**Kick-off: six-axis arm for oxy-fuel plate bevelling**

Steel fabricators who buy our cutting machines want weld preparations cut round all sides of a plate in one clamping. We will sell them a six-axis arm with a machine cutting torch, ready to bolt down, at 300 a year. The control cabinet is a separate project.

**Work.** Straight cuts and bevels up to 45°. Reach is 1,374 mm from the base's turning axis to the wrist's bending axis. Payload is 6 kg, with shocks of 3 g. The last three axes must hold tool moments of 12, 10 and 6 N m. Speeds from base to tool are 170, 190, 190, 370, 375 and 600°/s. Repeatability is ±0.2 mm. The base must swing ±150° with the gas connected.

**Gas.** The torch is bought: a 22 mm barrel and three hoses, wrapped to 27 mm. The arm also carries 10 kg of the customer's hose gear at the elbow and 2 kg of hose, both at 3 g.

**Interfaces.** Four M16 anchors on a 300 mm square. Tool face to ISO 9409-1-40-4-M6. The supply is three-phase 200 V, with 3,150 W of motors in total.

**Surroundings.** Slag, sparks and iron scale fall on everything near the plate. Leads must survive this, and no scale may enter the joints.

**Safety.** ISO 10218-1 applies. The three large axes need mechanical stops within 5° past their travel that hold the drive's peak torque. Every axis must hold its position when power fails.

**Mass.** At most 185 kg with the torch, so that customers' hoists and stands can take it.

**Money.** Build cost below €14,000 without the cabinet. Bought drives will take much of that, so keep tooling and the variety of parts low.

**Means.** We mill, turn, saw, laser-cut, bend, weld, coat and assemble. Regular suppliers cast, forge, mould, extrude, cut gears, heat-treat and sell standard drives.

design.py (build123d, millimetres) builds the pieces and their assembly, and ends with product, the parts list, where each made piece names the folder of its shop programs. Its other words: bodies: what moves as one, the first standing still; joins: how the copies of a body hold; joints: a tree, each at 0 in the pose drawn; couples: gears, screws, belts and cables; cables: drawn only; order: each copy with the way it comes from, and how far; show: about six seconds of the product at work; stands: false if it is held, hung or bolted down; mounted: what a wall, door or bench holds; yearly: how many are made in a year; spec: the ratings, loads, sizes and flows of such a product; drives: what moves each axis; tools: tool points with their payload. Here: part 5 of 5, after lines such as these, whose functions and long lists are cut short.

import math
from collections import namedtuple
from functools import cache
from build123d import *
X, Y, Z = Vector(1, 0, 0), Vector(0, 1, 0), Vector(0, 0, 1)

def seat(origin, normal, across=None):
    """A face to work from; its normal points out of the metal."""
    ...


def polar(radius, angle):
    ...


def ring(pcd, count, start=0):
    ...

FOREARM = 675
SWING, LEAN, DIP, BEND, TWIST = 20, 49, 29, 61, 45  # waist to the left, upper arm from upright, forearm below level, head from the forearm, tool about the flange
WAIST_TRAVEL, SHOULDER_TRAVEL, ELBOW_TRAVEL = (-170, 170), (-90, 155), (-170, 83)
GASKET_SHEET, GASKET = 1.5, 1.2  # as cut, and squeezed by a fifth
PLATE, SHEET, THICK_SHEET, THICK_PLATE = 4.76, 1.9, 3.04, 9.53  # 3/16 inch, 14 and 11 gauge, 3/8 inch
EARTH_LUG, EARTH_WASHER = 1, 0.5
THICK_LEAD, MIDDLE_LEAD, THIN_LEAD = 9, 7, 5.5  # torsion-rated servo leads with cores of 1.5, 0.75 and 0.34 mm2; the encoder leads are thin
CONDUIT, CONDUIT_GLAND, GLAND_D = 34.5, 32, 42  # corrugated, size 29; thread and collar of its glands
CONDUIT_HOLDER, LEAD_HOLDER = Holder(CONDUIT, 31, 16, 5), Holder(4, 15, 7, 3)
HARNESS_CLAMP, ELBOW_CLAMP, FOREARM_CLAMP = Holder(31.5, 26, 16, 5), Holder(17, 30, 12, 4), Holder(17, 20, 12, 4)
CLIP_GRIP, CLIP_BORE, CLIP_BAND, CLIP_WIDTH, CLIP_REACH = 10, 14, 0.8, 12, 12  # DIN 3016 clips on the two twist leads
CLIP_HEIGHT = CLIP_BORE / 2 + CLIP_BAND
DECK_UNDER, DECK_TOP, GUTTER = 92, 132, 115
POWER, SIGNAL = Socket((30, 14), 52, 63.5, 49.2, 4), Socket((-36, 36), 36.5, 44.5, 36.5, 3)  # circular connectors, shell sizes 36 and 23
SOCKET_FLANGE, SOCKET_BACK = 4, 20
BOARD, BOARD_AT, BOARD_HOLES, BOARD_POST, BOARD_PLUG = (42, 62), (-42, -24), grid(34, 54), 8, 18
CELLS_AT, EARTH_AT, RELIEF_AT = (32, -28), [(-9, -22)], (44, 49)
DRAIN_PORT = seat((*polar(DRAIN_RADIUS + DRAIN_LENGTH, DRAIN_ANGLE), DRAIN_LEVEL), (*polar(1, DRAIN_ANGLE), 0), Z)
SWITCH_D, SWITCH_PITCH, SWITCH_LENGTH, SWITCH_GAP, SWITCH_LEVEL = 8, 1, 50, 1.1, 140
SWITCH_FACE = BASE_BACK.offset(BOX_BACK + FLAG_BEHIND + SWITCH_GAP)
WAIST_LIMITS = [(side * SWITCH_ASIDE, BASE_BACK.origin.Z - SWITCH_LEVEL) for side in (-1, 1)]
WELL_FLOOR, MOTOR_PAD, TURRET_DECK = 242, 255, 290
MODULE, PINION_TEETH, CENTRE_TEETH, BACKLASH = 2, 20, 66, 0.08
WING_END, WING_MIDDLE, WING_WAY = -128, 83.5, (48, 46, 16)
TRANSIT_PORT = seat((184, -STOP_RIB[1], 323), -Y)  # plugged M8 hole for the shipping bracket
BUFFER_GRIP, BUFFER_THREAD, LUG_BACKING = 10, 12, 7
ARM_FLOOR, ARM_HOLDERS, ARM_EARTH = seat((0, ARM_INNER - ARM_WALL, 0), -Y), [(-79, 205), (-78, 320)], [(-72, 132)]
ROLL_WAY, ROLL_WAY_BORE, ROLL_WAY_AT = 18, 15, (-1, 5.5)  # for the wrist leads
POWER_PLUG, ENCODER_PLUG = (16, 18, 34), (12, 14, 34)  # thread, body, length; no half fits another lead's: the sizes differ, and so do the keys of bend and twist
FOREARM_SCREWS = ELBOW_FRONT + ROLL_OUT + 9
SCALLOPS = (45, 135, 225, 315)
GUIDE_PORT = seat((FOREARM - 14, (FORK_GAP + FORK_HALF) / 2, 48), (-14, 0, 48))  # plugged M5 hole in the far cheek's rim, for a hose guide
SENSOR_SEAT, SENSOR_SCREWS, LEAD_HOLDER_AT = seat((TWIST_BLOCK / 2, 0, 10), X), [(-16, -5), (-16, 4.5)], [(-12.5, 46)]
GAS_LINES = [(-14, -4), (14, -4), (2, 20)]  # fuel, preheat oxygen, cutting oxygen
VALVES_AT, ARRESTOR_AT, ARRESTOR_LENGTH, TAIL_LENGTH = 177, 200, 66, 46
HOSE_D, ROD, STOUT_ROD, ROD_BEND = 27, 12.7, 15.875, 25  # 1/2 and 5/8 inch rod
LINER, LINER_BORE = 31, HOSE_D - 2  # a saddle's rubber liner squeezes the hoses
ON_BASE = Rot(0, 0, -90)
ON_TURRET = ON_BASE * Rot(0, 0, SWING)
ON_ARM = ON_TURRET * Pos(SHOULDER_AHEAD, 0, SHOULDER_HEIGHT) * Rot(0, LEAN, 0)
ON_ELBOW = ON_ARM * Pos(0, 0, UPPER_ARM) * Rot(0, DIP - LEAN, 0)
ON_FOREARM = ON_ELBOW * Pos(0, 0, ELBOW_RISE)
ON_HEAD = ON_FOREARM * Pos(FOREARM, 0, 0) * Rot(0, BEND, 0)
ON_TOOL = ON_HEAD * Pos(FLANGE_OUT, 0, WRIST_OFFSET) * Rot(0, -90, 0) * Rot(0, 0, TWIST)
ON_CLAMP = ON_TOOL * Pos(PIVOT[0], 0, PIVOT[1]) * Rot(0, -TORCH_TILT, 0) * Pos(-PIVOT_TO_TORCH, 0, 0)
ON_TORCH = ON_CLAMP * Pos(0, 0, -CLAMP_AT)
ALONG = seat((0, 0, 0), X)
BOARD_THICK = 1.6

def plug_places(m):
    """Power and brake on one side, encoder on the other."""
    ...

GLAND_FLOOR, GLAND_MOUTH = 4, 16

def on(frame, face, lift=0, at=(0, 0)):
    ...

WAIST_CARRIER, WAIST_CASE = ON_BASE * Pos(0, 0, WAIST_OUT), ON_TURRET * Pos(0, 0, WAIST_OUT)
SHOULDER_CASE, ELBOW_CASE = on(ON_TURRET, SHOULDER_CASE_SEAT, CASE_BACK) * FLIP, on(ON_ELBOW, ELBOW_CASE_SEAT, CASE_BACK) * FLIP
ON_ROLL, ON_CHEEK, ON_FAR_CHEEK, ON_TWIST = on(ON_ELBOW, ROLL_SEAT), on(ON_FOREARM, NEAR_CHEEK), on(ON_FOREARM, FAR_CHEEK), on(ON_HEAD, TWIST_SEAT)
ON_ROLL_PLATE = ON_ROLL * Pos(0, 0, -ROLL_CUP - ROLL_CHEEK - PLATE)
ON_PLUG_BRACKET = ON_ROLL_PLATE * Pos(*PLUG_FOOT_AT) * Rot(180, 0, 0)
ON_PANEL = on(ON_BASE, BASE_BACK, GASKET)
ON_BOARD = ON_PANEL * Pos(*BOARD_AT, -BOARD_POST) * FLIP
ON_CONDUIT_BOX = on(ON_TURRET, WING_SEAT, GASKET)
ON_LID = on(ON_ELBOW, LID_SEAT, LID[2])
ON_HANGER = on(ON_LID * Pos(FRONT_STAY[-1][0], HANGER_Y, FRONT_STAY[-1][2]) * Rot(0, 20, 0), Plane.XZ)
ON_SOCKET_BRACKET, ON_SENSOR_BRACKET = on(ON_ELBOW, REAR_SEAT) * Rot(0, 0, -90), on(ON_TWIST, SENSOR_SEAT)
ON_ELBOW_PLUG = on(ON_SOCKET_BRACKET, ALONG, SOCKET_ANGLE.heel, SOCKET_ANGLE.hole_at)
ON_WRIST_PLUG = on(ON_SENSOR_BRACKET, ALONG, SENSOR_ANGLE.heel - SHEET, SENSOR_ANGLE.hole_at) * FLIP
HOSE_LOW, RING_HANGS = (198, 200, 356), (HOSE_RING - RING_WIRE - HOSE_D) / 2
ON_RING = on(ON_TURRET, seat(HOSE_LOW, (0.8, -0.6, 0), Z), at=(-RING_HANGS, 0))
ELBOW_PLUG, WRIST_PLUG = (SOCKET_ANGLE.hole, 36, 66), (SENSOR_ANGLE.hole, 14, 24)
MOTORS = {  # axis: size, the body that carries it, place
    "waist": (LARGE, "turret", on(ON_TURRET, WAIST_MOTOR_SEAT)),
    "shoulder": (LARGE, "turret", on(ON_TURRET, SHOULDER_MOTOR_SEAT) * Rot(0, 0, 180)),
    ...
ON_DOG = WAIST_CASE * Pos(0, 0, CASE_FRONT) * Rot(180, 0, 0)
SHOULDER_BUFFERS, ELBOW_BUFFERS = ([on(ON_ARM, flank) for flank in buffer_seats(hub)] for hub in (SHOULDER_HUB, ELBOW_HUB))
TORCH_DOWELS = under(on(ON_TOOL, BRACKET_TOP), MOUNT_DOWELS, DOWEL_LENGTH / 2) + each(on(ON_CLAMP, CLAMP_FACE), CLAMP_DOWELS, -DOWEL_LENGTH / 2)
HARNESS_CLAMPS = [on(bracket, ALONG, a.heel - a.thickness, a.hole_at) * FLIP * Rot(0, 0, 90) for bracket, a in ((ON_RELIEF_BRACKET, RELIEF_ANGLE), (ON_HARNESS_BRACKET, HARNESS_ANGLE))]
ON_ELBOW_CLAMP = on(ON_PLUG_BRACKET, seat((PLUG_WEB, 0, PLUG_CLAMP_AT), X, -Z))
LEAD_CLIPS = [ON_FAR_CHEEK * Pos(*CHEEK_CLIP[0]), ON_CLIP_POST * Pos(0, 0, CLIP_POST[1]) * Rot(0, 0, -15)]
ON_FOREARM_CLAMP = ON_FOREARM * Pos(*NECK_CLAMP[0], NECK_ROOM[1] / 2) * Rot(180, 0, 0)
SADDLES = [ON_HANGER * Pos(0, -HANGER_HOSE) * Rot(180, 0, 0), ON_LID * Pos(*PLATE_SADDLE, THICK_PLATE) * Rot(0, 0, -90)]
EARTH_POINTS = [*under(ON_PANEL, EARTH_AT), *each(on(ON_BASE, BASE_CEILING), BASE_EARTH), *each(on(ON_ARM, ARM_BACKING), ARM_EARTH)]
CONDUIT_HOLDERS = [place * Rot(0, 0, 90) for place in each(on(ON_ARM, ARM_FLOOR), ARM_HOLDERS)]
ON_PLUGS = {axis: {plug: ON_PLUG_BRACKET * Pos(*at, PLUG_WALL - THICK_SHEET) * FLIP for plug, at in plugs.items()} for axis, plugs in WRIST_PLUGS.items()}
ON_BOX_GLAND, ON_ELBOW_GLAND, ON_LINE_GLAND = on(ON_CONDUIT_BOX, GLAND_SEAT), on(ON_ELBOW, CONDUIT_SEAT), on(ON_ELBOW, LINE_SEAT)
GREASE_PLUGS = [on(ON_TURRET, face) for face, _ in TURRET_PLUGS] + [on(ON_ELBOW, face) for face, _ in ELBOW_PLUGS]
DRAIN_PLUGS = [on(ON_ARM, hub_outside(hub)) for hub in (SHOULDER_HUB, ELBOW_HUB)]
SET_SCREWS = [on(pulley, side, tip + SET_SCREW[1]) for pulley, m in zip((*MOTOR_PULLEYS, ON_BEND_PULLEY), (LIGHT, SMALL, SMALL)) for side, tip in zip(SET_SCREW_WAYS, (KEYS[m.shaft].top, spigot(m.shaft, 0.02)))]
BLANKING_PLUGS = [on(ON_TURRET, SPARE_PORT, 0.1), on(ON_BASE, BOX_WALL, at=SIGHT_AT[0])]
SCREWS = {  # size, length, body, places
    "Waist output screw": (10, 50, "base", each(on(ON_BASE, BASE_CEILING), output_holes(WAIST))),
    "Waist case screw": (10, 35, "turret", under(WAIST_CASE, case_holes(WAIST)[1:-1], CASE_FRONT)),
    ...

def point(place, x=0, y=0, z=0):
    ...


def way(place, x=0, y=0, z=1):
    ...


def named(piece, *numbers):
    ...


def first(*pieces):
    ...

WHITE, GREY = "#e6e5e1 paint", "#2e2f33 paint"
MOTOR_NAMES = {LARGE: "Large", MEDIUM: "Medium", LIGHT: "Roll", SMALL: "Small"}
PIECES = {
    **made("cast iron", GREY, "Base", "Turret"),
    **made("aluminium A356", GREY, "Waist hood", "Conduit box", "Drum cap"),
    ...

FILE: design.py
for painted in ("Shoulder hub", "Elbow hub", "Elbow cover", "Roll housing", "Forearm", "Belt cover", "Cable cover", "Twist housing", "Conduit holder", "Forearm clamp", "Arm boss", "Elbow side"):
    PIECES[f"{painted} screw"]["finish"] = WHITE
for bright in ("Pivot screw", "Hose plate screw", "Elbow cap screw", "Saddle screw", "Sensor bracket screw", "Socket bracket screw"):
    PIECES[bright]["finish"] = "zinc steel"


def motor_copy(axis, part):
    m = MOTORS[axis][0]
    return f"{MOTOR_NAMES[m]} {part}-{[a for a in MOTORS if MOTORS[a][0] is m].index(axis) + 1}"


def motor_case_copies(axis):
    plug, number = motor_copy(axis, "plug").split("-")
    return [motor_copy(axis, part) for part in ("stator", "brake", "encoder")] + named(plug, 2 * int(number) - 1, 2 * int(number))


def ring_side(axis):
    return [f"{axis} pin ring-1", f"{axis} lip seal-1", *named(f"{axis} main bearing", 1, 2)]


def carrier_side(axis):
    return [f"{axis} carrier-1", *named(f"{axis} cycloid disc", 1, 2), *named(f"{axis} crankshaft", 1, 2, 3)]


def screw_copies(name):
    return named(name, *range(1, len(SCREWS[name][3]) + 1))

BODIES = {
    "base": first("Base", "Guard tube", "Harness bush", "Connector plate", "Battery pack", "Battery board", "Centre bearing outer", "Tube O-ring",
                  "Power socket", "Signal socket", "Stop pin", "Waist stop sleeve", "Waist drain plug", "Harness clamp", "Output dowel",
                  "Harness liner", "Relief bracket", "Panel gasket", "Power socket gasket", "Signal socket gasket")
    + ["Blanking plug-2"] + named("Crank O-ring", 1, 2, 3)
    + [copy for piece in ("Limit switch", "Switch nut", "Earth lug", "Toothed washer") for copy in named(piece, 1, 2)] + named("Board post", 1, 2, 3, 4) + carrier_side("Waist"),
    "turret": first("Turret", "Hood gasket", "Waist hood", "Box gasket", "Conduit box", "Conduit gland", "Drum gasket", "Drum cap", "Tube seal", "Blanking plug",
                    "Waist dog", "Harness bracket", "Waist O-ring", "Shoulder O-ring", "Skirt seal", "Transit plug")
    + ["Centre bearing outer-2", "Harness clamp-2", "Harness liner-2"] + named("Grease plug", 1, 2) + named("Eyebolt plug", 1, 2) + named("Large O-ring", 1, 2) + ring_side("Waist") + ring_side("Shoulder"),
    "upper arm": ["Upper arm-1", "Earth lug-3", "Toothed washer-3"] + named("Output dowel", 2, 3) + named("Shoulder hub plate", 1, 2, 3) + named("Elbow hub plate", 1, 2, 3)
    + [copy for piece in ("Conduit holder", "Shoulder buffer", "Elbow buffer", "Hub drain plug") for copy in named(piece, 1, 2)] + carrier_side("Shoulder") + carrier_side("Elbow"),
    "elbow": first("Elbow housing", "Elbow gasket", "Elbow cover", "Elbow cap gasket", "Elbow cap", "Grommet", "Elbow O-ring", "Roll housing", "Roll circular spline", "Roll motor plate", "Roll belt",
                   "Hose plate", "Front stay", "Stay brace", "Rear stay", "Hose hanger", "Socket bracket", "Elbow connector", "Elbow connector nut", "Tool line gland", "Medium O-ring",
                   "Access plug", "Plug bracket", "Elbow clamp", "Elbow liner", "Bend power plug", "Twist power plug", "Bend encoder plug", "Twist encoder plug")
    + ["Conduit gland-2", "Grease plug-3"] + named("Roll plate washer", 1, 2, 3, 4)
    + [copy for piece in ("Hose saddle", "Saddle liner", "Saddle nut", "Power plug nut", "Encoder plug nut") for copy in named(piece, 1, 2)] + ring_side("Elbow"),
    "forearm": first("Forearm", "Roll flexspline", "Roll sleeve", "Forearm clamp", "Forearm liner", "Bend circular spline", "Bend motor plate", "Bend belt", "Trunnion", "Lead clip", "Clip liner", "Support bearing inner", "Guide plug", "Zero plug")
    + named("Wrist gasket", 1, 2) + named("Wrist cover", 1, 2),
    "head": first("Wrist head", "Bend flexspline", "Support bearing outer", "Twist housing", "Small O-ring", "Twist circular spline", "Flange seal", "Sensor bracket", "Lead holder", "Wrist connector", "Wrist connector nut")
    + ["Clip post-1", "Lead clip-2", "Clip liner-2"],
    "tool": first("Tool flange", "Flange O-ring", "Twist flexspline", "Flange dowel", "Tool mount", "Torch bracket", "Pivot washer", "Torch clamp", "Clamp cap", "Torch", "Nozzle")
    + named("Torch dowel", 1, 2, 3, 4) + named("Valve knob", 1, 2, 3) + named("Arrestor", 1, 2, 3) + named("Hose tail", 1, 2, 3) + named("Hose clip", 1, 2, 3),
    "hose ring": first("Hose ring"),
    "centre gear": first("Centre gear") + named("Centre bearing inner", 1, 2),
    "roll input": first("Roll wave generator", "Roll pulley"),
    "bend input": first("Bend wave generator", "Bend pulley") + named("Pulley set screw", 5, 6),
    "waist rotor": first("Waist pinion", "Pinion washer"),
    "shoulder rotor": first("Shoulder input gear"),
    "elbow rotor": first("Elbow input gear"),
    "roll rotor": first("Roll motor pulley") + named("Pulley set screw", 1, 2),
    "bend rotor": first("Motor pulley") + named("Pulley set screw", 3, 4),
    "twist rotor": first("Twist wave generator", "Wave generator washer"),
}
for screw_name, (_, _, screw_body, _) in SCREWS.items():
    BODIES[screw_body] += screw_copies(screw_name)
for motor_axis, (_, motor_body, _) in MOTORS.items():
    BODIES[motor_body] += motor_case_copies(motor_axis)
    BODIES[f"{motor_axis} rotor"].insert(0, motor_copy(motor_axis, "rotor"))


def hinge(name, carrier, moves, place, axis=(0, 0, 1), travel=None, now=0):
    """travel is counted from the home pose, and now is where the joint stands."""
    joint = {"name": name, "type": "hinge", "on": carrier, "moves": moves, "at": point(place), "axis": way(place, *axis)}
    return joint | ({"range": [end - now for end in travel]} if travel else {})


JOINTS = [
    hinge("waist", "base", "turret", ON_BASE, Z, WAIST_TRAVEL, SWING),
    hinge("shoulder", "turret", "upper arm", ON_ARM, Y, SHOULDER_TRAVEL, LEAN),
    hinge("elbow", "upper arm", "elbow", ON_ELBOW, Y, ELBOW_TRAVEL, DIP - LEAN),
    hinge("roll", "elbow", "forearm", ON_ROLL, Z, (-190, 190)),
    hinge("bend", "forearm", "head", ON_HEAD, Y, (-110, 130), BEND),  # the offset head folds further down than up
    hinge("twist", "head", "tool", ON_TOOL, Z, (-400, 400), TWIST),
    hinge("hose ring", "turret", "hose ring", ON_RING * Pos(RING_HANGS, 0, 0)) | {"type": "ball", "slack": True},  # it hangs on the hoses' loop, not on the turret
    hinge("centre gear", "turret", "centre gear", WAIST_CASE),
    hinge("roll input", "elbow", "roll input", ON_ROLL),
    hinge("bend input", "forearm", "bend input", ON_CHEEK, -Z),
    *[hinge(f"{axis} rotor", body, f"{axis} rotor", place, -Z if axis == "roll" else Z) for axis, (_, body, place) in MOTORS.items()],
]
COUPLES = [
    {"follows": "centre gear", "drive": "waist", "ratio": -32.54, "between": ["Centre gear-1", "Waist crankshaft-1"], "unit": True},
    {"follows": "waist rotor", "drive": "centre gear", "ratio": -CENTRE_TEETH / PINION_TEETH, "between": ["Waist pinion-1", "Centre gear-1"]},
    {"follows": "shoulder rotor", "drive": "shoulder", "ratio": 141, "between": ["Shoulder input gear-1", "Shoulder crankshaft-1"], "unit": True},
    {"follows": "elbow rotor", "drive": "elbow", "ratio": -126, "between": ["Elbow input gear-1", "Elbow crankshaft-1"], "unit": True},
    {"follows": "roll input", "drive": "roll", "ratio": -50, "between": ["Roll wave generator-1", "Roll flexspline-1"], "unit": True},
    {"follows": "roll rotor", "drive": "roll input", "between": ["Roll motor pulley-1", "Roll pulley-1"], "belt": "Roll belt-1"},
    {"follows": "bend input", "drive": "bend", "ratio": -80, "between": ["Bend wave generator-1", "Bend flexspline-1"], "unit": True},
    {"follows": "bend rotor", "drive": "bend input", "between": ["Motor pulley-1", "Bend pulley-1"], "belt": "Bend belt-1"},
    {"follows": "twist rotor", "drive": "twist", "ratio": -50, "between": ["Twist wave generator-1", "Twist flexspline-1"], "unit": True},
]
# Rated and peak N m: motor x ratio x 0.85 (cycloidal) or 0.7 (strain wave), no more than the reducer bears. Then degrees a second.
# The roll unit's seals and bearings take 0.65 of the 1.02 N m at its input.
RATINGS = {"waist": (290, 870, 170), "shoulder": (380, 1029, 190), "elbow": (245, 612, 190), "roll": (18, 53, 370), "bend": (21, 43, 375), "twist": (11, 23, 600)}


# ---------------------------------------------------------------- harness and hoses
def run(body, place, *stations):
    """Stations (x, y, z, and the heading there) of a cable on one link."""
    return [[body, point(place, *s[:3]), way(place, *s[3:])] for s in stations]


def strand(route, radius, angle):
    """One cable of a bundle, beside the bundle's middle line."""
    first_heading, out = Vector(*route[0][2]), []
    across = (Z - first_heading * first_heading.Z).normalized()
    for body, middle, heading in route:
        ahead = Vector(*heading)
        if out:
            before = Vector(*out[-1][2])
            across -= (before + ahead) * (across.dot(ahead) / (1 + before.dot(ahead)))
        a, b = polar(radius, angle)
        out.append([body, point(Pos(Vector(*middle) + across * a + ahead.cross(across) * b)), heading])
    return out


def holder_run(body, place, h):
    return run(body, place, (-h.width / 2, 0, h.height, 1, 0, 0), (h.width / 2, 0, h.height, 1, 0, 0))


def clip_run(body, place):
    return run(body, place, *[(end * CLIP_WIDTH / 2, CLIP_REACH, CLIP_HEIGHT, 1, 0, 0) for end in (-1, 1)])


def from_socket(s, x=0, y=0):
    return run("base", ON_PANEL * Pos(*s.at), (x, y, PLATE + GASKET - SOCKET_BACK, 0, 0, -1))


def into_signal_socket(x, y):
    return run("base", ON_PANEL * Pos(*SIGNAL.at), (x, y, PLATE + GASKET - SOCKET_BACK, 0, 0, 1))


# Between its two clamps the harness lies loose and greased: a loop in the base, then straight up. The waist twists it over some 600 mm.
# The loop also pays out when the connector plate is drawn 150 mm off for new cells; the base's earth lead and the switches' leads have as much slack.
BASE_LOOP = holder_run("base", HARNESS_CLAMPS[0], HARNESS_CLAMP) + run("base", ON_BASE, (-35, 62, 44, 1, 0.4, -0.3), (32, 78, 28, 1, 0, -0.1), (78, 38, 26, 0, -1, 0), (38, 0, 38, -1, 0, 0.45))
UP_THE_WAIST = (BASE_LOOP + run("base", ON_BASE, (0, 0, DECK_UNDER - 4, 0, 0, 1))
                + run("turret", ON_TURRET, (0, 0, WELL_FLOOR, 0, 0, 1)) + holder_run("turret", HARNESS_CLAMPS[1], HARNESS_CLAMP))
SWITCH_LOOP = run("base", ON_BASE, (-182, -14, 112, 0.4, -0.2, -1), (-140, -36, 76, 1, -0.6, -0.1), (-92, -52, 74, 1, 0, 0), (-74, -52, 56, 0, 0, -1), (-92, -52, 38, -1, 0, 0))
DOWN_THE_WELL = UP_THE_WAIST + run("turret", ON_TURRET, (-4, -12, 393, -0.15, -1, 0), (-8, -39, 366, 0, 0, -1), (-10, -38, 303, 0, 0, -1))
LOWER_CONDUIT = (run("turret", ON_BOX_GLAND, (0, 0, GLAND_FLOOR, 0, 0, 1), (0, 0, GLAND_MOUTH, 0, 0, 1)) + run("turret", ON_TURRET, (88, -187, 385, 0.2, -0.1, 1))
                 + run("upper arm", ON_ARM, (-48, -188, 20, -0.2, 0.08, 1), (-62, -166, 112, -0.2, 0.5, 1)) + holder_run("upper arm", CONDUIT_HOLDERS[0], CONDUIT_HOLDER))
UPPER_CONDUIT = (holder_run("upper arm", CONDUIT_HOLDERS[1], CONDUIT_HOLDER) + run("upper arm", ON_ARM, (-64, -171, 409, 0.35, -0.8, 0.6), (10, -204, 462, 1, 0, 0.8))
                 + run("elbow", ON_ELBOW, (91, -152, -12, 0.35, 1, 0.4)) + run("elbow", ON_ELBOW_GLAND, (0, 0, GLAND_MOUTH, 0, 0, -1), (0, 0, GLAND_FLOOR, 0, 0, -1)))
TO_THE_ARM = (DOWN_THE_WELL + run("turret", ON_TURRET, (36, -34, 260, 1, 0, 0), (WING_MIDDLE, -82, 253, 0, -1, -0.2), (WING_MIDDLE, -134, 245, 0, -1, 0))
              + run("turret", ON_BOX_GLAND, (0, 0, -8, 0, 0, 1)) + LOWER_CONDUIT)
TO_THE_ELBOW = TO_THE_ARM + UPPER_CONDUIT + run("elbow", ON_ELBOW_GLAND, (0, 0, -8, 0, 0, -1))
UP_THE_ELBOW = TO_THE_ELBOW + run("elbow", ON_ELBOW, (70, -24, 24, -1, 0, 0.5))
TO_THE_PLUGS = UP_THE_ELBOW + run("elbow", ON_ELBOW, (10, -26, 56, -1, 0, 0.25), (-61, -10, 56, -1, 0.6, 0.1), (-105, 4, 85, -0.1, 0, 1))
# The wrist's leads take the roll between the elbow's clamp and the forearm's: 540 mm, with one loose turn in the forearm.
DOWN_THE_FOREARM = (holder_run("elbow", ON_ELBOW_CLAMP, ELBOW_CLAMP) + run("elbow", ON_ROLL_PLATE * Pos(*ROLL_WAY_AT), (0, -0.6, PLATE / 2, 0, -0.05, 1))
                    + run("forearm", ON_FOREARM, (FOREARM_SCREWS, 0, 0, 1, 0, 0), *[(225 + 45 * k, *polar(23, 90 * k), 1, *polar(0.8, 90 * k + 90)) for k in range(5)])
                    + holder_run("forearm", ON_FOREARM_CLAMP, FOREARM_CLAMP))
# The twist leads take the bend between two clips: 355 mm, coiled once under the cover and, the same way round, half a turn in the head.
THROUGH_THE_TRUNNION = (clip_run("forearm", LEAD_CLIPS[0])
                        + run("forearm", ON_FOREARM * Pos(FOREARM, 0, 0), (0, 63, -29, 1, -0.1, 0), (29, 64, 0, 0, 0, 1), (0, 64.5, 31.5, -1, 0, -0.1), (-21, 63, 5, 0.1, -0.4, -1),
                              (-10, 53, -8, 1, -0.8, -0.2), (0, 38, -10, 0.4, -1, 0.2))
                        + run("head", ON_HEAD, (-18, 11, 20, -1, -0.4, -0.2), (-31, 1, -3, 0.3, -0.2, -1)) + clip_run("head", LEAD_CLIPS[1]))
LEADS = {  # axis: route, then for the power and the encoder lead the diameter and the place in the bundle, then the lead's own last stations
    "waist": (UP_THE_WAIST, (THICK_LEAD, 8.3, 0), (THIN_LEAD, 10, 46), lambda s: run("turret", ON_TURRET, (-30, 33 * s, 402 - 3 * s, -1, 0, 0))),
    "shoulder": (DOWN_THE_WELL, (THICK_LEAD, 8.3, 269), (THIN_LEAD, 10, 314),
                 lambda s: run("turret", ON_TURRET, (36, -8 + 5 * s, 260, 1, 0.5, 0), (84, 14 + 5 * s, 305, 0, 0, 1), (90, 16 + 5 * s, 380, 0.1, 0, 1), (92, 68, 430 + 20 * s, 0, 1, 0.2 * s))),
    "elbow": (TO_THE_ELBOW, (MIDDLE_LEAD, 9.3, 169), (THIN_LEAD, 10, 223), lambda s: run("elbow", ON_ELBOW, (49, 50, -14 * s, 0, 1, -0.3 * s))),
    "roll": (UP_THE_ELBOW, (THIN_LEAD, 10, 90), (THIN_LEAD, 10, 121), lambda s: run("elbow", ON_ELBOW, (6, -42, 74 + 14 * s, -1, 0, 0.2 + 0.2 * s))),
    "bend": (TO_THE_PLUGS, (THIN_LEAD, 4.9, 61), (THIN_LEAD, 4.7, 132), lambda s: strand(DOWN_THE_FOREARM, 3.9, 90 - 45 * s)),
    "twist": (TO_THE_PLUGS, (THIN_LEAD, 1.5, 315), (THIN_LEAD, 4.8, 208),
              lambda s: strand(DOWN_THE_FOREARM, 3.9, 270 + 45 * s) + run("forearm", ON_FOREARM, (530.5, 46, 2.8 * s, 0, 1, 0), (555, 67, 2.8 * s, 1, 0, 0))
              + strand(THROUGH_THE_TRUNNION, THIN_LEAD / 2, 45 - 90 * s) + run("head", ON_HEAD, (17, -7 * s, 2, 0.1, -0.4 * s, 1))),
}


def motor_leads(axis):
    """The wrist's leads part under the elbow cover, so that the roll belt and the forearm come off with the harness left in."""
    m, body, place = MOTORS[axis]
    route, *leads, last = LEADS[axis]
    for (d, radius, angle), socket, parting, plug, side, finish in zip(leads, (POWER, SIGNAL), (POWER_PLUG, ENCODER_PLUG), plug_places(m), (1, -1), ("black rubber", "#303030 rubber")):
        start = from_socket(socket, *polar(radius, -90 - angle)) + strand(route, radius, angle)
        if axis in ON_PLUGS:
            yield {"d": d, "finish": finish, "through": start + run("elbow", ON_PLUGS[axis][parting], (0, 0, -9, 0, 0, 1))}
            start = run("elbow", ON_PLUGS[axis][parting], (0, 0, parting[2], 0, 0, 1))
        yield {"d": d, "finish": finish, "through": start + last(side) + run(body, place * plug, (m.side / 4, 0, 0, -1, 0, 0))}


HOSE_END = ON_FOREARM * seat((590, 66, -62), (0.1, -1, -0.55), (1, 0.1, 0)).location
FRONT_GRIP, REAR_GRIP = (run("elbow", saddle, (-16, 0, LINER / 2, 1, 0, 0), (16, 0, LINER / 2, 1, 0, 0)) for saddle in SADDLES)
DOWN_TAPES = run("turret", ON_TURRET, (67, 200, 612, 0.1, 0, -1), (87, 200, 490, 0.25, 0, -1))
LOW_TAPES = run("turret", ON_TURRET, (142, 200, 379, 1, 0, -0.95), (256, 200, 385, 0.85, 0, 1))
UP_TAPES = run("turret", ON_TURRET, (294, 200, 480, 0.15, 0, 1), (305, 201, 577, 0.1, 0, 1))
CLOTH_ENDS = run("elbow", ON_LID, (-112, -84, -6, 1, -0.8, -0.8), (-30, -105, -44, 1, 0, 0))
SLEEVE_TIES = run("elbow", ON_LID, (404, -1, 98, 1, 0.1, 0), (528, 7, 60, 1, 0.25, -0.75))
RISE_TAPES = run("elbow", ON_LID, (170, -79, 16, 1, 0.3, 0.5), (278, -34, 76, 1, 0.4, 0.42), (321, -18, 90, 1, 0.3, 0.24))
FALL_TAPES = run("elbow", ON_LID, (589, 40, -15, 0.45, 0.45, -1), (604, 62, -65, 0.1, 0.4, -1))
CHAFE_ENDS = run("elbow", ON_LID, (369, -6, 97, 1, 0.17, 0.03), (560, 19, 30, 1, 0.45, -1.1))
WRIST_LOOP = [*RISE_TAPES, CHAFE_ENDS[0], SLEEVE_TIES[0], *FRONT_GRIP, SLEEVE_TIES[1], CHAFE_ENDS[1], *FALL_TAPES] + run("forearm", ON_FOREARM, (540, 108, 30, 0.3, 0, -1)) + run("forearm", HOSE_END, (0, 0, 0, 0, 0, 1))
HOSE_ROUTE = (run("base", ON_TURRET, (-220, 330, 14, 1, -0.4, 0), (-60, 260, 130, 0, 0, 1), (-95, 260, 600, 0.1, 0, 1))
              + run("elbow", ON_LID, (-595, 230, -250, 1, -0.3, 0.1)) + run("turret", ON_TURRET, (60, 200, 690, 0.08, 0, -1))
              + DOWN_TAPES + run("hose ring", ON_TURRET, (*HOSE_LOW, 1, 0, 0)) + UP_TAPES
              + run("elbow", ON_LID, (-215, 130, -60, 0.6, -0.7, 1)) + REAR_GRIP + CLOTH_ENDS + WRIST_LOOP)
TAIL_END = ARRESTOR_AT + ARRESTOR_LENGTH + TAIL_LENGTH - 10


def tape(body, middle, heading, width=14):
    return [[body, point(Pos(Vector(*middle) + Vector(*heading) * along)), heading] for along in (-width / 2, width / 2)]


# Supply rails; their sources are in the controller's cabinet, which is left out:
#   3 x 200 V from six servo stages, by the power socket: waist and shoulder 6.6 A (20 A peak), elbow 4.1 A (12 A), roll 1.5 A (4.6 A), bend and twist 1.1 A (3.3 A)
#   24 V 3 A from the safety board's six brake outputs, by the power socket: 0.8 A for each large brake, 0.4 A medium, 0.3 A for the others
#   5 V 0.7 A and one serial pair for each encoder, from the servo stages' encoder inputs, by the signal socket
#   3.6 V 0.3 mA from the battery pack, through the battery board to the encoders' backup pins in the signal socket
#   24 V 20 mA from the safety board's overrun inputs, by the signal socket, to the two limit switches of the waist
#   24 V 1 A, fused on the I/O board, by the signal socket, to the tool line
# Power socket: the 23 A poles take the waist's and the shoulder's phases and the main earth; 12 phases, 12 brake cores and 8 earths take 32 of the 40 poles of 13 A.
# Signal socket: each encoder has 7 poles with its backup pair and screen, the switches 6 and the tool line 2, which makes 50 of 55.
# At the elbow's plugs a wrist motor takes all 6 poles, and an encoder 6 of 8, with its screen carried through on the shell.
# Each motor has a power lead (U, V, W, earth, brake pair) and an encoder lead. The cabinet's breaker and the stages' current limits protect them.
# The motors' earth cores bond the links that carry them; connector plate, base and upper arm have earth screws of their own.
# The stop buttons (cabinet, pendant; two channels, normally closed) open the drives' contactor and the brake outputs, and shut the gas valves.
# The tool line runs with the harness to the elbow connector, and along the hoses to the wrist connector, where an igniter or a touch probe may be wired.
CABLES = [
    *[lead for axis in MOTORS for lead in motor_leads(axis)],
    {"d": 3, "finish": "red rubber", "through": run("base", ON_PANEL, (*CELLS_AT, -38, 0, 0, -1), (12, -30, -56, -1, -0.1, 0), (BOARD_AT[0], BOARD_AT[1] - BOARD_PLUG, -BOARD_POST - BOARD_THICK, 0, 0, 1))},
    {"d": 3, "finish": "red rubber", "through": run("base", ON_PANEL, (BOARD_AT[0], BOARD_AT[1] + BOARD_PLUG, -BOARD_POST - BOARD_THICK, 0, 0, -1), (-42, 11, -32, 0, 1, 0)) + into_signal_socket(-7, -9)},
    *[{"d": 3, "finish": "#8fb830 rubber", "through": through} for through in (  # earth
        from_socket(POWER, -10, -16) + run("base", ON_PANEL, (6, -9, -32, -1, -0.5, 0)) + run("base", EARTH_POINTS[0], (0, 4.5, EARTH_LUG, 0, -0.3, -1)),
        from_socket(POWER, 6, -19) + strand(BASE_LOOP, 11.3, 68) + run("base", EARTH_POINTS[1], (4.5, 0, EARTH_LUG, -1, 0, -1)),
        from_socket(POWER, -14, -10) + strand(TO_THE_ARM, 11.3, 144) + run("upper arm", ON_ARM, (-95, -115, 237, -1, 0.3, 0), (-108, -104, 205, 0, 0.1, -1))
        + run("upper arm", EARTH_POINTS[2], (0, 4.5, EARTH_LUG, 0.3, -1, -0.4)))],
    {"d": 3, "finish": "black rubber", "through": from_socket(SIGNAL, 8, 10) + strand(UP_THE_ELBOW, 11.3, 198) + run("elbow", ON_ELBOW, (10, -40, 48, -1, 0, 0.1), (-58, -18, 40, -1, 1, -0.5))
     + run("elbow", ON_LINE_GLAND, (0, 0, -10, 0, 0, 1), (0, 0, 24, 0, 0, 1)) + run("elbow", ON_SOCKET_BRACKET, (-22, 22, 52, 0, -1, 0.3)) + run("elbow", ON_ELBOW_PLUG, (0, 0, -9, 0, 0, 1))},
    *[{"d": 3, "finish": "#808080 rubber", "through": run("base", on(ON_BASE, SWITCH_FACE), (x, y, SWITCH_LENGTH, 0, 0, 1))
       + strand(SWITCH_LOOP, 1.6, math.copysign(90, -x)) + into_signal_socket(x / 8 - 6, 13)} for x, y in WAIST_LIMITS],
    {"d": CONDUIT, "finish": "black plastic", "through": LOWER_CONDUIT},
    {"d": CONDUIT, "finish": "black plastic", "through": UPPER_CONDUIT},
    {"d": HOSE_D, "finish": "#5c8496 rubber", "through": HOSE_ROUTE},  # three gas hoses in their wrap
    *[{"d": HOSE_D + 2, "finish": "black rubber", "through": through}  # tapes round the wrap, and a chafing sleeve on each side of the front saddle
      for through in (*[tape(*station) for station in DOWN_TAPES + LOW_TAPES + UP_TAPES + RISE_TAPES + FALL_TAPES],
                      [CHAFE_ENDS[0], SLEEVE_TIES[0], FRONT_GRIP[0]], [FRONT_GRIP[1], SLEEVE_TIES[1], CHAFE_ENDS[1]])],
    *[{"d": HOSE_D + 4, "finish": "#9a9a94 plastic", "through": tape(*station, 4)} for station in SLEEVE_TIES],  # cable ties
    {"d": HOSE_D + 3, "finish": "#77736e rubber", "through": REAR_GRIP[1:] + CLOTH_ENDS},  # cloth wrap, round the cover's corner
    *[{"d": 12, "finish": colour, "through": run("forearm", HOSE_END, (*start, 0, 0, 0, 1)) + run("tool", ON_TORCH, (x + 22, y + 45, TAIL_END + 52, -0.5, -1, 0), (x, y, TAIL_END, 0, 0, -1))}
      for (x, y), start, colour in zip(GAS_LINES, ring(14, 3), ("#3c6496 rubber", "#3f7d6e rubber", "#b9a39c rubber"))],
    {"d": 6, "finish": "black rubber", "through": run("elbow", ON_ELBOW_PLUG, (0, 0, ELBOW_PLUG[2], 0, 0, 1))
     + run("elbow", ON_LID, (-120, -72, 30, 1, -0.3, 0), (-25, -76, -62, 0.6, 0, -1), (55, -74, -107, 1, 0, 0), (114, -74, -56, 0, 0, 1)) + WRIST_LOOP[:1]},
    {"d": 4, "finish": "#6b3a2c rubber", "through": WRIST_LOOP + run("head", ON_HEAD, (165, 20, -80, 0, 0.3, 1))
     + holder_run("head", ON_SENSOR_BRACKET * Pos(*LEAD_HOLDER_AT[0], SHEET), LEAD_HOLDER) + run("head", ON_WRIST_PLUG, (0, 0, WRIST_PLUG[2], 0, 0, -1))},
]


# ---------------------------------------------------------------- order of assembly
def put(names, place, travel, *towards):
    """Brings copies in from the place's +z, or from the given side."""
    return {"put": [names] if isinstance(names, str) else names, "from": way(place, *towards), "travel": travel}


def drive(name):
    _, length, _, places = SCREWS[name]
    return put(screw_copies(name), places[0], length + 1)


def group(name, start, *steps):
    return {"group": name, "steps": [{"put": [start] if isinstance(start, str) else start}, *steps]}


def motor(axis):
    return motor_case_copies(axis) + [motor_copy(axis, "rotor")]


def reducer(axis):
    return ring_side(axis) + carrier_side(axis)


def closed(seal, cover, screw, place, travel):
    return [put(seal, place, travel), put(cover, place, travel), drive(screw)]


def one_by_one(piece, places, *numbers):
    return [put(f"{piece}-{n}", places[n - 1], 20) for n in numbers]


def earthed(number, screw):
    return [put(piece, EARTH_POINTS[number - 1], 100) for piece in (f"Earth lug-{number}", f"Toothed washer-{number}", f"{screw}-1")]


def buffered(axis, places):
    return [put(f"{axis} buffer{piece}-{n}", places[n - 1], 45) for piece in ("", " screw") for n in (1, 2)]


def through_mouth(number, x, z):
    """A conduit holder goes in at the arm's mouth and along its floor."""
    along = Vector(x, z) - Vector(ARM_HOLDERS[number - 1])
    return {"put": [f"Conduit holder-{number}"], "path": [[(LUG_BACKING + 1) * v for v in way(on(ON_ARM, ARM_FLOOR))], [along.length * v for v in way(on(ON_ARM, ARM_FLOOR), *along)], [100 * v for v in way(on(ON_ARM, ARM_FLOOR))]]}


BACK = (0, 0, -1)
ORDER = [
    {"put": ["Base-1"]},
    put("Guard tube-1", ON_BASE, 80), put("Tube O-ring-1", ON_BASE, 120), put(named("Crank O-ring", 1, 2, 3), ON_BASE, 120), *earthed(2, "Base earth screw"),
    group("stop pin", "Stop pin-1", put("Waist stop sleeve-1", ON_BASE, 40)),
    put("@stop pin", ON_BASE, 140, *BACK), put("Stop pin screw-1", ON_PANEL, 100), put("Waist drain plug-1", on(ON_BASE, DRAIN_PORT), 20),
    put(named("Limit switch", 1, 2), ON_PANEL, 90), put(named("Switch nut", 1, 2), ON_PANEL, 70), put("Blanking plug-2", ON_PANEL, 80),
    # turret, built upside down with the waist reducer
    group("waist reducer", reducer("Waist"),
          put(first("Centre bearing inner", "Centre bearing outer"), ON_BASE, 30), put("Centre gear-1", ON_BASE, 30),
          put(["Centre bearing inner-2", "Centre bearing outer-2"], ON_BASE, 20), put("Waist O-ring-1", ON_BASE, 60),
          put("Output dowel-1", ON_BASE, 15, *BACK)),
    group("turret", "Turret-1", put("Skirt seal-1", ON_BASE, 40, *BACK), put("@waist reducer", ON_BASE, 70, *BACK), drive("Waist case screw"),
          put("Waist dog-1", ON_DOG, 30), drive("Waist dog screw"), *one_by_one("Grease plug", GREASE_PLUGS, 1, 2), put("Blanking plug-1", BLANKING_PLUGS[0], 20),
          put("Transit plug-1", on(ON_TURRET, TRANSIT_PORT), 20)),
    put("@turret", ON_BASE, 130), drive("Waist output screw"), put("Tube seal-1", ON_BASE, 70),
    put("Harness bracket-1", ON_BASE, 60), put(screw_copies("Harness bracket screw"), ON_BASE, 160), put(["Harness clamp-2", "Harness liner-2"], HARNESS_CLAMPS[1], 100), drive("Turret clamp screw"),
    group("waist motor", motor("waist"), put("Waist pinion-1", ON_BASE, 40, *BACK), put("Pinion washer-1", ON_BASE, 10, *BACK), drive("Pinion screw")),
    put("Large O-ring-1", ON_BASE, 50), put("@waist motor", ON_BASE, 120), drive("Waist motor screw"),
    # shoulder
    group("shoulder reducer", reducer("Shoulder"), put("Shoulder O-ring-1", SHOULDER_CASE, 20), put("Output dowel-2", SHOULDER_CASE, 15, *BACK)),
    put("@shoulder reducer", SHOULDER_CASE, 60, *BACK), drive("Shoulder case screw"),
    group("shoulder motor", motor("shoulder"), put("Shoulder input gear-1", SHOULDER_CASE, 40, *BACK), drive("Shoulder gear screw")),
    put("Large O-ring-2", SHOULDER_CASE, 150), put("@shoulder motor", SHOULDER_CASE, 230), drive("Shoulder motor screw"),
    group("upper arm", "Upper arm-1", through_mouth(1, -66, 123), through_mouth(2, -64, 405), drive("Conduit holder screw"), *earthed(3, "Arm earth screw"),
          *buffered("Shoulder", SHOULDER_BUFFERS), *buffered("Elbow", ELBOW_BUFFERS), *one_by_one("Hub drain plug", DRAIN_PLUGS, 1, 2), drive("Arm boss screw")),
    # anaerobic sealant closes both hubs' faces to their reducers, round each screw too; it isn't drawn
    put("@upper arm", SHOULDER_CASE, 60, *BACK), put(named("Shoulder hub plate", 1, 2, 3), SHOULDER_CASE, 20, *BACK), drive("Shoulder hub screw"),
    # elbow with the roll drive
    group("roll cartridge", "Roll housing-1", put(first("Roll circular spline", "Roll flexspline", "Roll wave generator"), ON_ROLL, 70), drive("Roll case screw"),
          put("Roll pulley-1", ON_ROLL, 30, *BACK), drive("Roll pulley screw")),
    group("roll motor", "Roll motor plate-1", put("Grommet-1", ON_ROLL, 15, *BACK), put(motor("roll"), ON_ROLL, 30, *BACK), drive("Roll motor screw"), put("Roll motor pulley-1", ON_ROLL, 20), *one_by_one("Pulley set screw", SET_SCREWS, 1, 2)),
    group("plug bracket", "Plug bracket-1", put(first("Bend power plug", "Twist power plug", "Bend encoder plug", "Twist encoder plug"), ON_ROLL, 15),
          put(named("Power plug nut", 1, 2), ON_PLUG_BRACKET, 15), put(named("Encoder plug nut", 1, 2), ON_PLUG_BRACKET, 15),
          put(first("Elbow clamp", "Elbow liner"), ON_ELBOW_CLAMP, 30), drive("Elbow clamp screw")),
    group("elbow reducer", reducer("Elbow"), put("Elbow O-ring-1", ELBOW_CASE, 20), put("Output dowel-3", ELBOW_CASE, 15, *BACK)),
    group("elbow motor", motor("elbow"), put("Elbow input gear-1", ELBOW_CASE, 40, *BACK), drive("Elbow gear screw")),
    group("elbow", "Elbow housing-1", put("Conduit gland-2", ON_ELBOW_GLAND, 15), put("Tool line gland-1", ON_LINE_GLAND, 15), put("@roll cartridge", ON_ROLL, 70), drive("Roll housing screw"),
          put("@elbow reducer", ELBOW_CASE, 60, *BACK), drive("Elbow case screw"),
          put("Medium O-ring-1", ELBOW_CASE, 140), put("@elbow motor", ELBOW_CASE, 210), drive("Elbow motor screw"),
          *one_by_one("Grease plug", GREASE_PLUGS, 3), drive("Elbow side screw")),
    put("@elbow", ELBOW_CASE, 60), put(named("Elbow hub plate", 1, 2, 3), ELBOW_CASE, 20, *BACK), drive("Elbow hub screw"),
    # wrist and forearm
    group("head", "Wrist head-1", put(first("Support bearing inner", "Support bearing outer"), ON_FAR_CHEEK, 15), put("Clip post-1", ON_FAR_CHEEK, 60)),
    group("tool flange", "Tool flange-1", put("Flange O-ring-1", ON_TOOL, 10)),
    # anaerobic sealant closes the circular spline's face to the twist housing's floor, round each screw too; it isn't drawn
    group("twist drive", "Twist housing-1", put("Small O-ring-1", ON_TWIST, 10, *BACK), put(motor("twist"), ON_TWIST, 30, *BACK), drive("Twist motor screw"),
          put("Twist wave generator-1", ON_TWIST, 40), put("Wave generator washer-1", ON_TWIST, 20), drive("Wave generator screw"),
          put(first("Twist circular spline", "Twist flexspline"), ON_TWIST, 35), drive("Twist case screw"), put("Flange seal-1", ON_TWIST, 10), put("@tool flange", ON_TWIST, 15), drive("Flange screw")),
    group("bend motor", "Bend motor plate-1", put(motor("bend"), ON_CHEEK, 30, *BACK), drive("Bend motor screw"), put("Motor pulley-1", ON_CHEEK, 20), *one_by_one("Pulley set screw", SET_SCREWS, 3, 4)),
    group("bend reducer", first("Bend circular spline", "Bend flexspline", "Bend wave generator"), put("Bend pulley-1", ON_CHEEK, 20), *one_by_one("Pulley set screw", SET_SCREWS, 5, 6)),
    # the twist leads are plugged in first, and go ahead of their motor through the head and the trunnion
    group("forearm", "Forearm-1", {"put": first("Forearm clamp", "Forearm liner"), "path": [[15 * v for v in way(ON_FOREARM, *BACK)], [53 * v for v in way(ON_FOREARM, *X)], [80 * v for v in way(ON_FAR_CHEEK)]]},
          drive("Forearm clamp screw"), put("Guide plug-1", on(ON_FOREARM, GUIDE_PORT), 10),
          put("@head", ON_FOREARM, 120, 1, 0, 0), put("@bend reducer", ON_CHEEK, 30), drive("Bend case screw"), drive("Head screw"),
          put("Trunnion-1", ON_FAR_CHEEK, 35), drive("Trunnion screw"), put("@twist drive", ON_TWIST, 115), drive("Twist housing screw"),
          {"put": ["Lead clip-2", "Clip liner-2"], "path": [[11 * v for v in way(LEAD_CLIPS[1], 5, -10, 1)], [70 * v for v in way(ON_FAR_CHEEK)]]}, put("Head clip screw-1", ON_FAR_CHEEK, 70),
          put(first("Lead clip", "Clip liner"), ON_FAR_CHEEK, 15), drive("Cheek clip screw"),
          put("@bend motor", ON_CHEEK, 100), {"put": ["Bend belt-1"], "in_place": "wound"}, drive("Bend plate screw")),
    put("Roll sleeve-1", ON_ROLL, 80), put("@forearm", ON_ROLL, 30),
    *[{"put": named("Forearm screw", 2 * k + 1, 2 * k + 2), "path": [[30 * v for v in way(ON_ROLL)], [60 * v for v in way(on(ON_FOREARM, ALONG), *polar(1, angle), 0)]]} for k, angle in enumerate(SCALLOPS)],
    # the wrist's leads are drawn through the sleeve one by one; then the roll motor goes in, and they are laid into its plate's slot
    {"put": ["@roll motor"], "path": [[35 * v for v in way(ON_ROLL, *BACK)], [7 * v for v in way(ON_ROLL, -1, 0, 0)], [160 * v for v in way(ON_LID)]]},
    {"put": ["Roll belt-1"], "in_place": "wound"}, put(named("Roll plate washer", 1, 2, 3, 4), ON_ROLL, 10, *BACK), drive("Roll plate screw"),
    put("Access plug-1", ON_ROLL, 20, *BACK), put("@plug bracket", ON_LID, 100), drive("Plug bracket screw"),
    # the harness is drawn in from the base with its plugs on, longest lead first; its split bush and clamps are closed, and the covers go on
    put("Harness bush-1", ON_BASE, 45, *BACK), put(named("Eyebolt plug", 1, 2), ON_BASE, 25),
    group("connector panel", "Connector plate-1", put(first("Power socket gasket", "Signal socket gasket"), ON_PANEL, 10), put(first("Power socket", "Signal socket"), ON_PANEL, 30),
          drive("Power socket screw"), drive("Socket screw"), *earthed(1, "Panel earth screw"),
          put("Relief bracket-1", ON_BOARD, 20), drive("Relief bracket screw"), put(first("Harness clamp", "Harness liner"), HARNESS_CLAMPS[0], 30), drive("Base clamp screw"),
          put(named("Board post", 1, 2, 3, 4), ON_BOARD, 10), put("Battery board-1", ON_BOARD, 20), drive("Board screw"), put("Battery pack-1", ON_BOARD, 20), drive("Battery screw")),
    *closed("Panel gasket-1", "@connector panel", "Panel screw", ON_PANEL, 115),

    *closed("Hood gasket-1", "Waist hood-1", "Hood screw", ON_BASE, 170),
    group("conduit box", "Conduit box-1", put("Conduit gland-1", ON_BOX_GLAND, 15)),
    *closed("Box gasket-1", "@conduit box", "Conduit box screw", ON_CONDUIT_BOX, 30),
    *closed("Drum gasket-1", "Drum cap-1", "Drum cap screw", SHOULDER_CASE, 50),
    *closed("Elbow cap gasket-1", "Elbow cap-1", "Elbow cap screw", ELBOW_CASE, 50),
    *closed("Elbow gasket-1", "Elbow cover-1", "Elbow cover screw", ON_LID, 40),
    *closed("Wrist gasket-1", "Wrist cover-1", "Belt cover screw", ON_CHEEK, 30),
    put("Zero plug-1", ON_FAR_CHEEK, 15), *closed("Wrist gasket-2", "Wrist cover-2", "Cable cover screw", ON_FAR_CHEEK, 30),
    # torch
    group("tool mount", "Tool mount-1", put("Flange dowel-1", ON_TWIST, 15, *BACK), put(named("Torch dowel", 1, 2), ON_TWIST, 15)),
    put("@tool mount", ON_TWIST, 15), drive("Mount screw"),
    put("Torch bracket-1", ON_TWIST, 15), drive("Torch bracket screw"),
    group("torch clamp", "Torch clamp-1", put(named("Torch dowel", 3, 4), TORCH_DOWELS[2], 15)),
    put("@torch clamp", ON_CLAMP, 50, *Y), put("Pivot washer-1", ON_TOOL, 10, 0, -1, 0), drive("Pivot screw"), drive("Lock screw"),
    group("torch", first("Torch", "Nozzle") + named("Valve knob", 1, 2, 3), put(named("Arrestor", 1, 2, 3), ON_TORCH, 15), put(named("Hose tail", 1, 2, 3), ON_TORCH, 15),
          put(named("Hose clip", 1, 2, 3), ON_TORCH, 20)),
    put("@torch", ON_CLAMP, 30, -1, 0, 0), put("Clamp cap-1", ON_CLAMP, 30, -1, 0, 0), drive("Clamp screw"),
    # hose stays and tool line
    group("hose stays", "Hose plate-1", put("Front stay-1", ON_LID, 15), put("Stay brace-1", ON_LID, 15), put("Rear stay-1", ON_LID, 15), put("Hose hanger-1", ON_HANGER, 20)),
    put("@hose stays", ON_LID, 20), drive("Hose plate screw"),
    put(first("Hose saddle", "Saddle liner"), SADDLES[0], 20), drive("Saddle screw"), put(named("Saddle nut", 1, 2), ON_HANGER, 15, *BACK),
    put(["Hose saddle-2", "Saddle liner-2"], SADDLES[1], 20), drive("Plate saddle screw"),
    put("Socket bracket-1", ON_SOCKET_BRACKET, 20), drive("Socket bracket screw"), put("Elbow connector-1", ON_ELBOW_PLUG, 15), put("Elbow connector nut-1", ON_ELBOW_PLUG, 15, *BACK),
    group("sensor bracket", "Sensor bracket-1", put("Wrist connector-1", ON_WRIST_PLUG, 15), put("Wrist connector nut-1", ON_WRIST_PLUG, 15, *BACK),
          put("Lead holder-1", ON_SENSOR_BRACKET, 25), drive("Lead holder screw")),
    put("@sensor bracket", ON_SENSOR_BRACKET, 20), drive("Sensor bracket screw"),
    put("Hose ring-1", ON_RING, 20),
]

# ---------------------------------------------------------------- taught program
CUT = [  # seconds, then waist, shoulder, elbow, roll, bend, twist
    (0.5, 1.2, -6.7, 10.9, 4.3, -7.7, 1.3),  # along the plate's side, while the bevel opens from 35 to 45 degrees
    (0.5, 2.5, -12.7, 20.5, 9.4, -14.9, 3.6),
    (0.3, 2.9, -13.7, 21.7, 12.4, -10.5, 34.8),  # round the corner
    (0.3, 2.8, -14.8, 23.1, 11.9, -5.6, 64.2),
    (0.3, 2.5, -15.8, 24.3, 8.5, -1.4, 92.3),
    (0.6, -0.9, -21.9, 33.1, 8.3, -3.7, 95.8),  # along its back edge
    (0.6, -4.7, -27.5, 40.7, 7.8, -5.4, 99.6),
    (0.6, -9, -32.6, 47.4, 7.2, -6.5, 103.6),
]
RETURN = [
    (0.4, -9.1, -39.3, 43.9, 6.5, 3.7, 102.3),  # lift off
    (1.2, -45, -50, 45, -35, -122, 0),  # hold the nozzle up to be cleaned
    (1.2, 0, 0, 0, 0, 0, 0),
]
SHOW = [{"move": dict(zip(RATINGS, angles)), "seconds": seconds, "steady": moves is CUT} for moves in (CUT, RETURN) for seconds, *angles in moves]

product = {
    "name": "Six-axis arm with oxy-fuel bevelling torch",
    "yearly": 300,
    "pieces": PIECES,
    "bodies": BODIES,
    "joins": [
        ["Support bearing outer-1", "Wrist head-1", "press"],
        ["Centre bearing inner-1", "Centre gear-1", "press"], ["Centre bearing inner-2", "Centre gear-1", "press"],
        ["Tube seal-1", "Turret-1", "press"], ["Flange seal-1", "Twist housing-1", "press"], ["Flange dowel-1", "Tool mount-1", "press"],
        *[[f"Output dowel-{n}", f"{axis} carrier-1", "press"] for n, axis in enumerate(("Waist", "Shoulder", "Elbow"), 1)],
        *[[f"Torch dowel-{n}", "Tool mount-1" if n < 3 else "Torch clamp-1", "press"] for n in (1, 2, 3, 4)],
        ["Skirt seal-1", "Turret-1", "press"],  # stretched on
        ["Zero plug-1", "Forearm-1", "press"],
        ["Waist stop sleeve-1", "Stop pin-1", "glue"],  # contact adhesive
        *[[f"Hose clip-{n}", f"Hose tail-{n}", "clamp"] for n in (1, 2, 3)],
        ["Stay brace-1", "Hose plate-1", "weld"], ["Stay brace-1", "Front stay-1", "weld"],  # the lap is welded along both sides
        ["Front stay-1", "Hose plate-1", "weld"], ["Rear stay-1", "Hose plate-1", "weld"], ["Hose hanger-1", "Front stay-1", "weld"],  # MIG fillets of 4 all round
    ],
    "joints": JOINTS,
    "couples": COUPLES,
    "drives": [{"joint": axis, "by": [motor_copy(axis, "stator"), motor_copy(axis, "rotor")], "rated": rated, "peak": peak, "speed": speed, "brake": True}
               for axis, (rated, peak, speed) in RATINGS.items()],
    "tools": [{"on": "Tool flange-1", "at": point(ON_TOOL), "payload_kg": 6}],
    "cables": CABLES,
    "order": ORDER,
    "show": SHOW,
    "stands": False,
    "mounted": ["Base-1"],
    "spec": {
        "grams": 165000,
        "volts": 200,
        "watts": 3150,
        "mates": [["Tool flange-1", "PCD 40"], ["Base-1", "holes 300"]],
        "loads": [{"on": "Tool flange-1", "newtons": 180}, {"on": "Hose plate-1", "newtons": 300}, {"on": "Hose saddle-1", "newtons": 60}],  # payload, 10 kg of equipment and 2 kg of hose, each at 3 g
        "flows": [{"of": "oxygen", "bar": 5, "in": point(ON_TORCH, *GAS_LINES[2], TAIL_END - 2), "out": point(ON_TORCH, 0, 0, 2), "bore": 1.2}],  # switched at the gas panel
    },
}
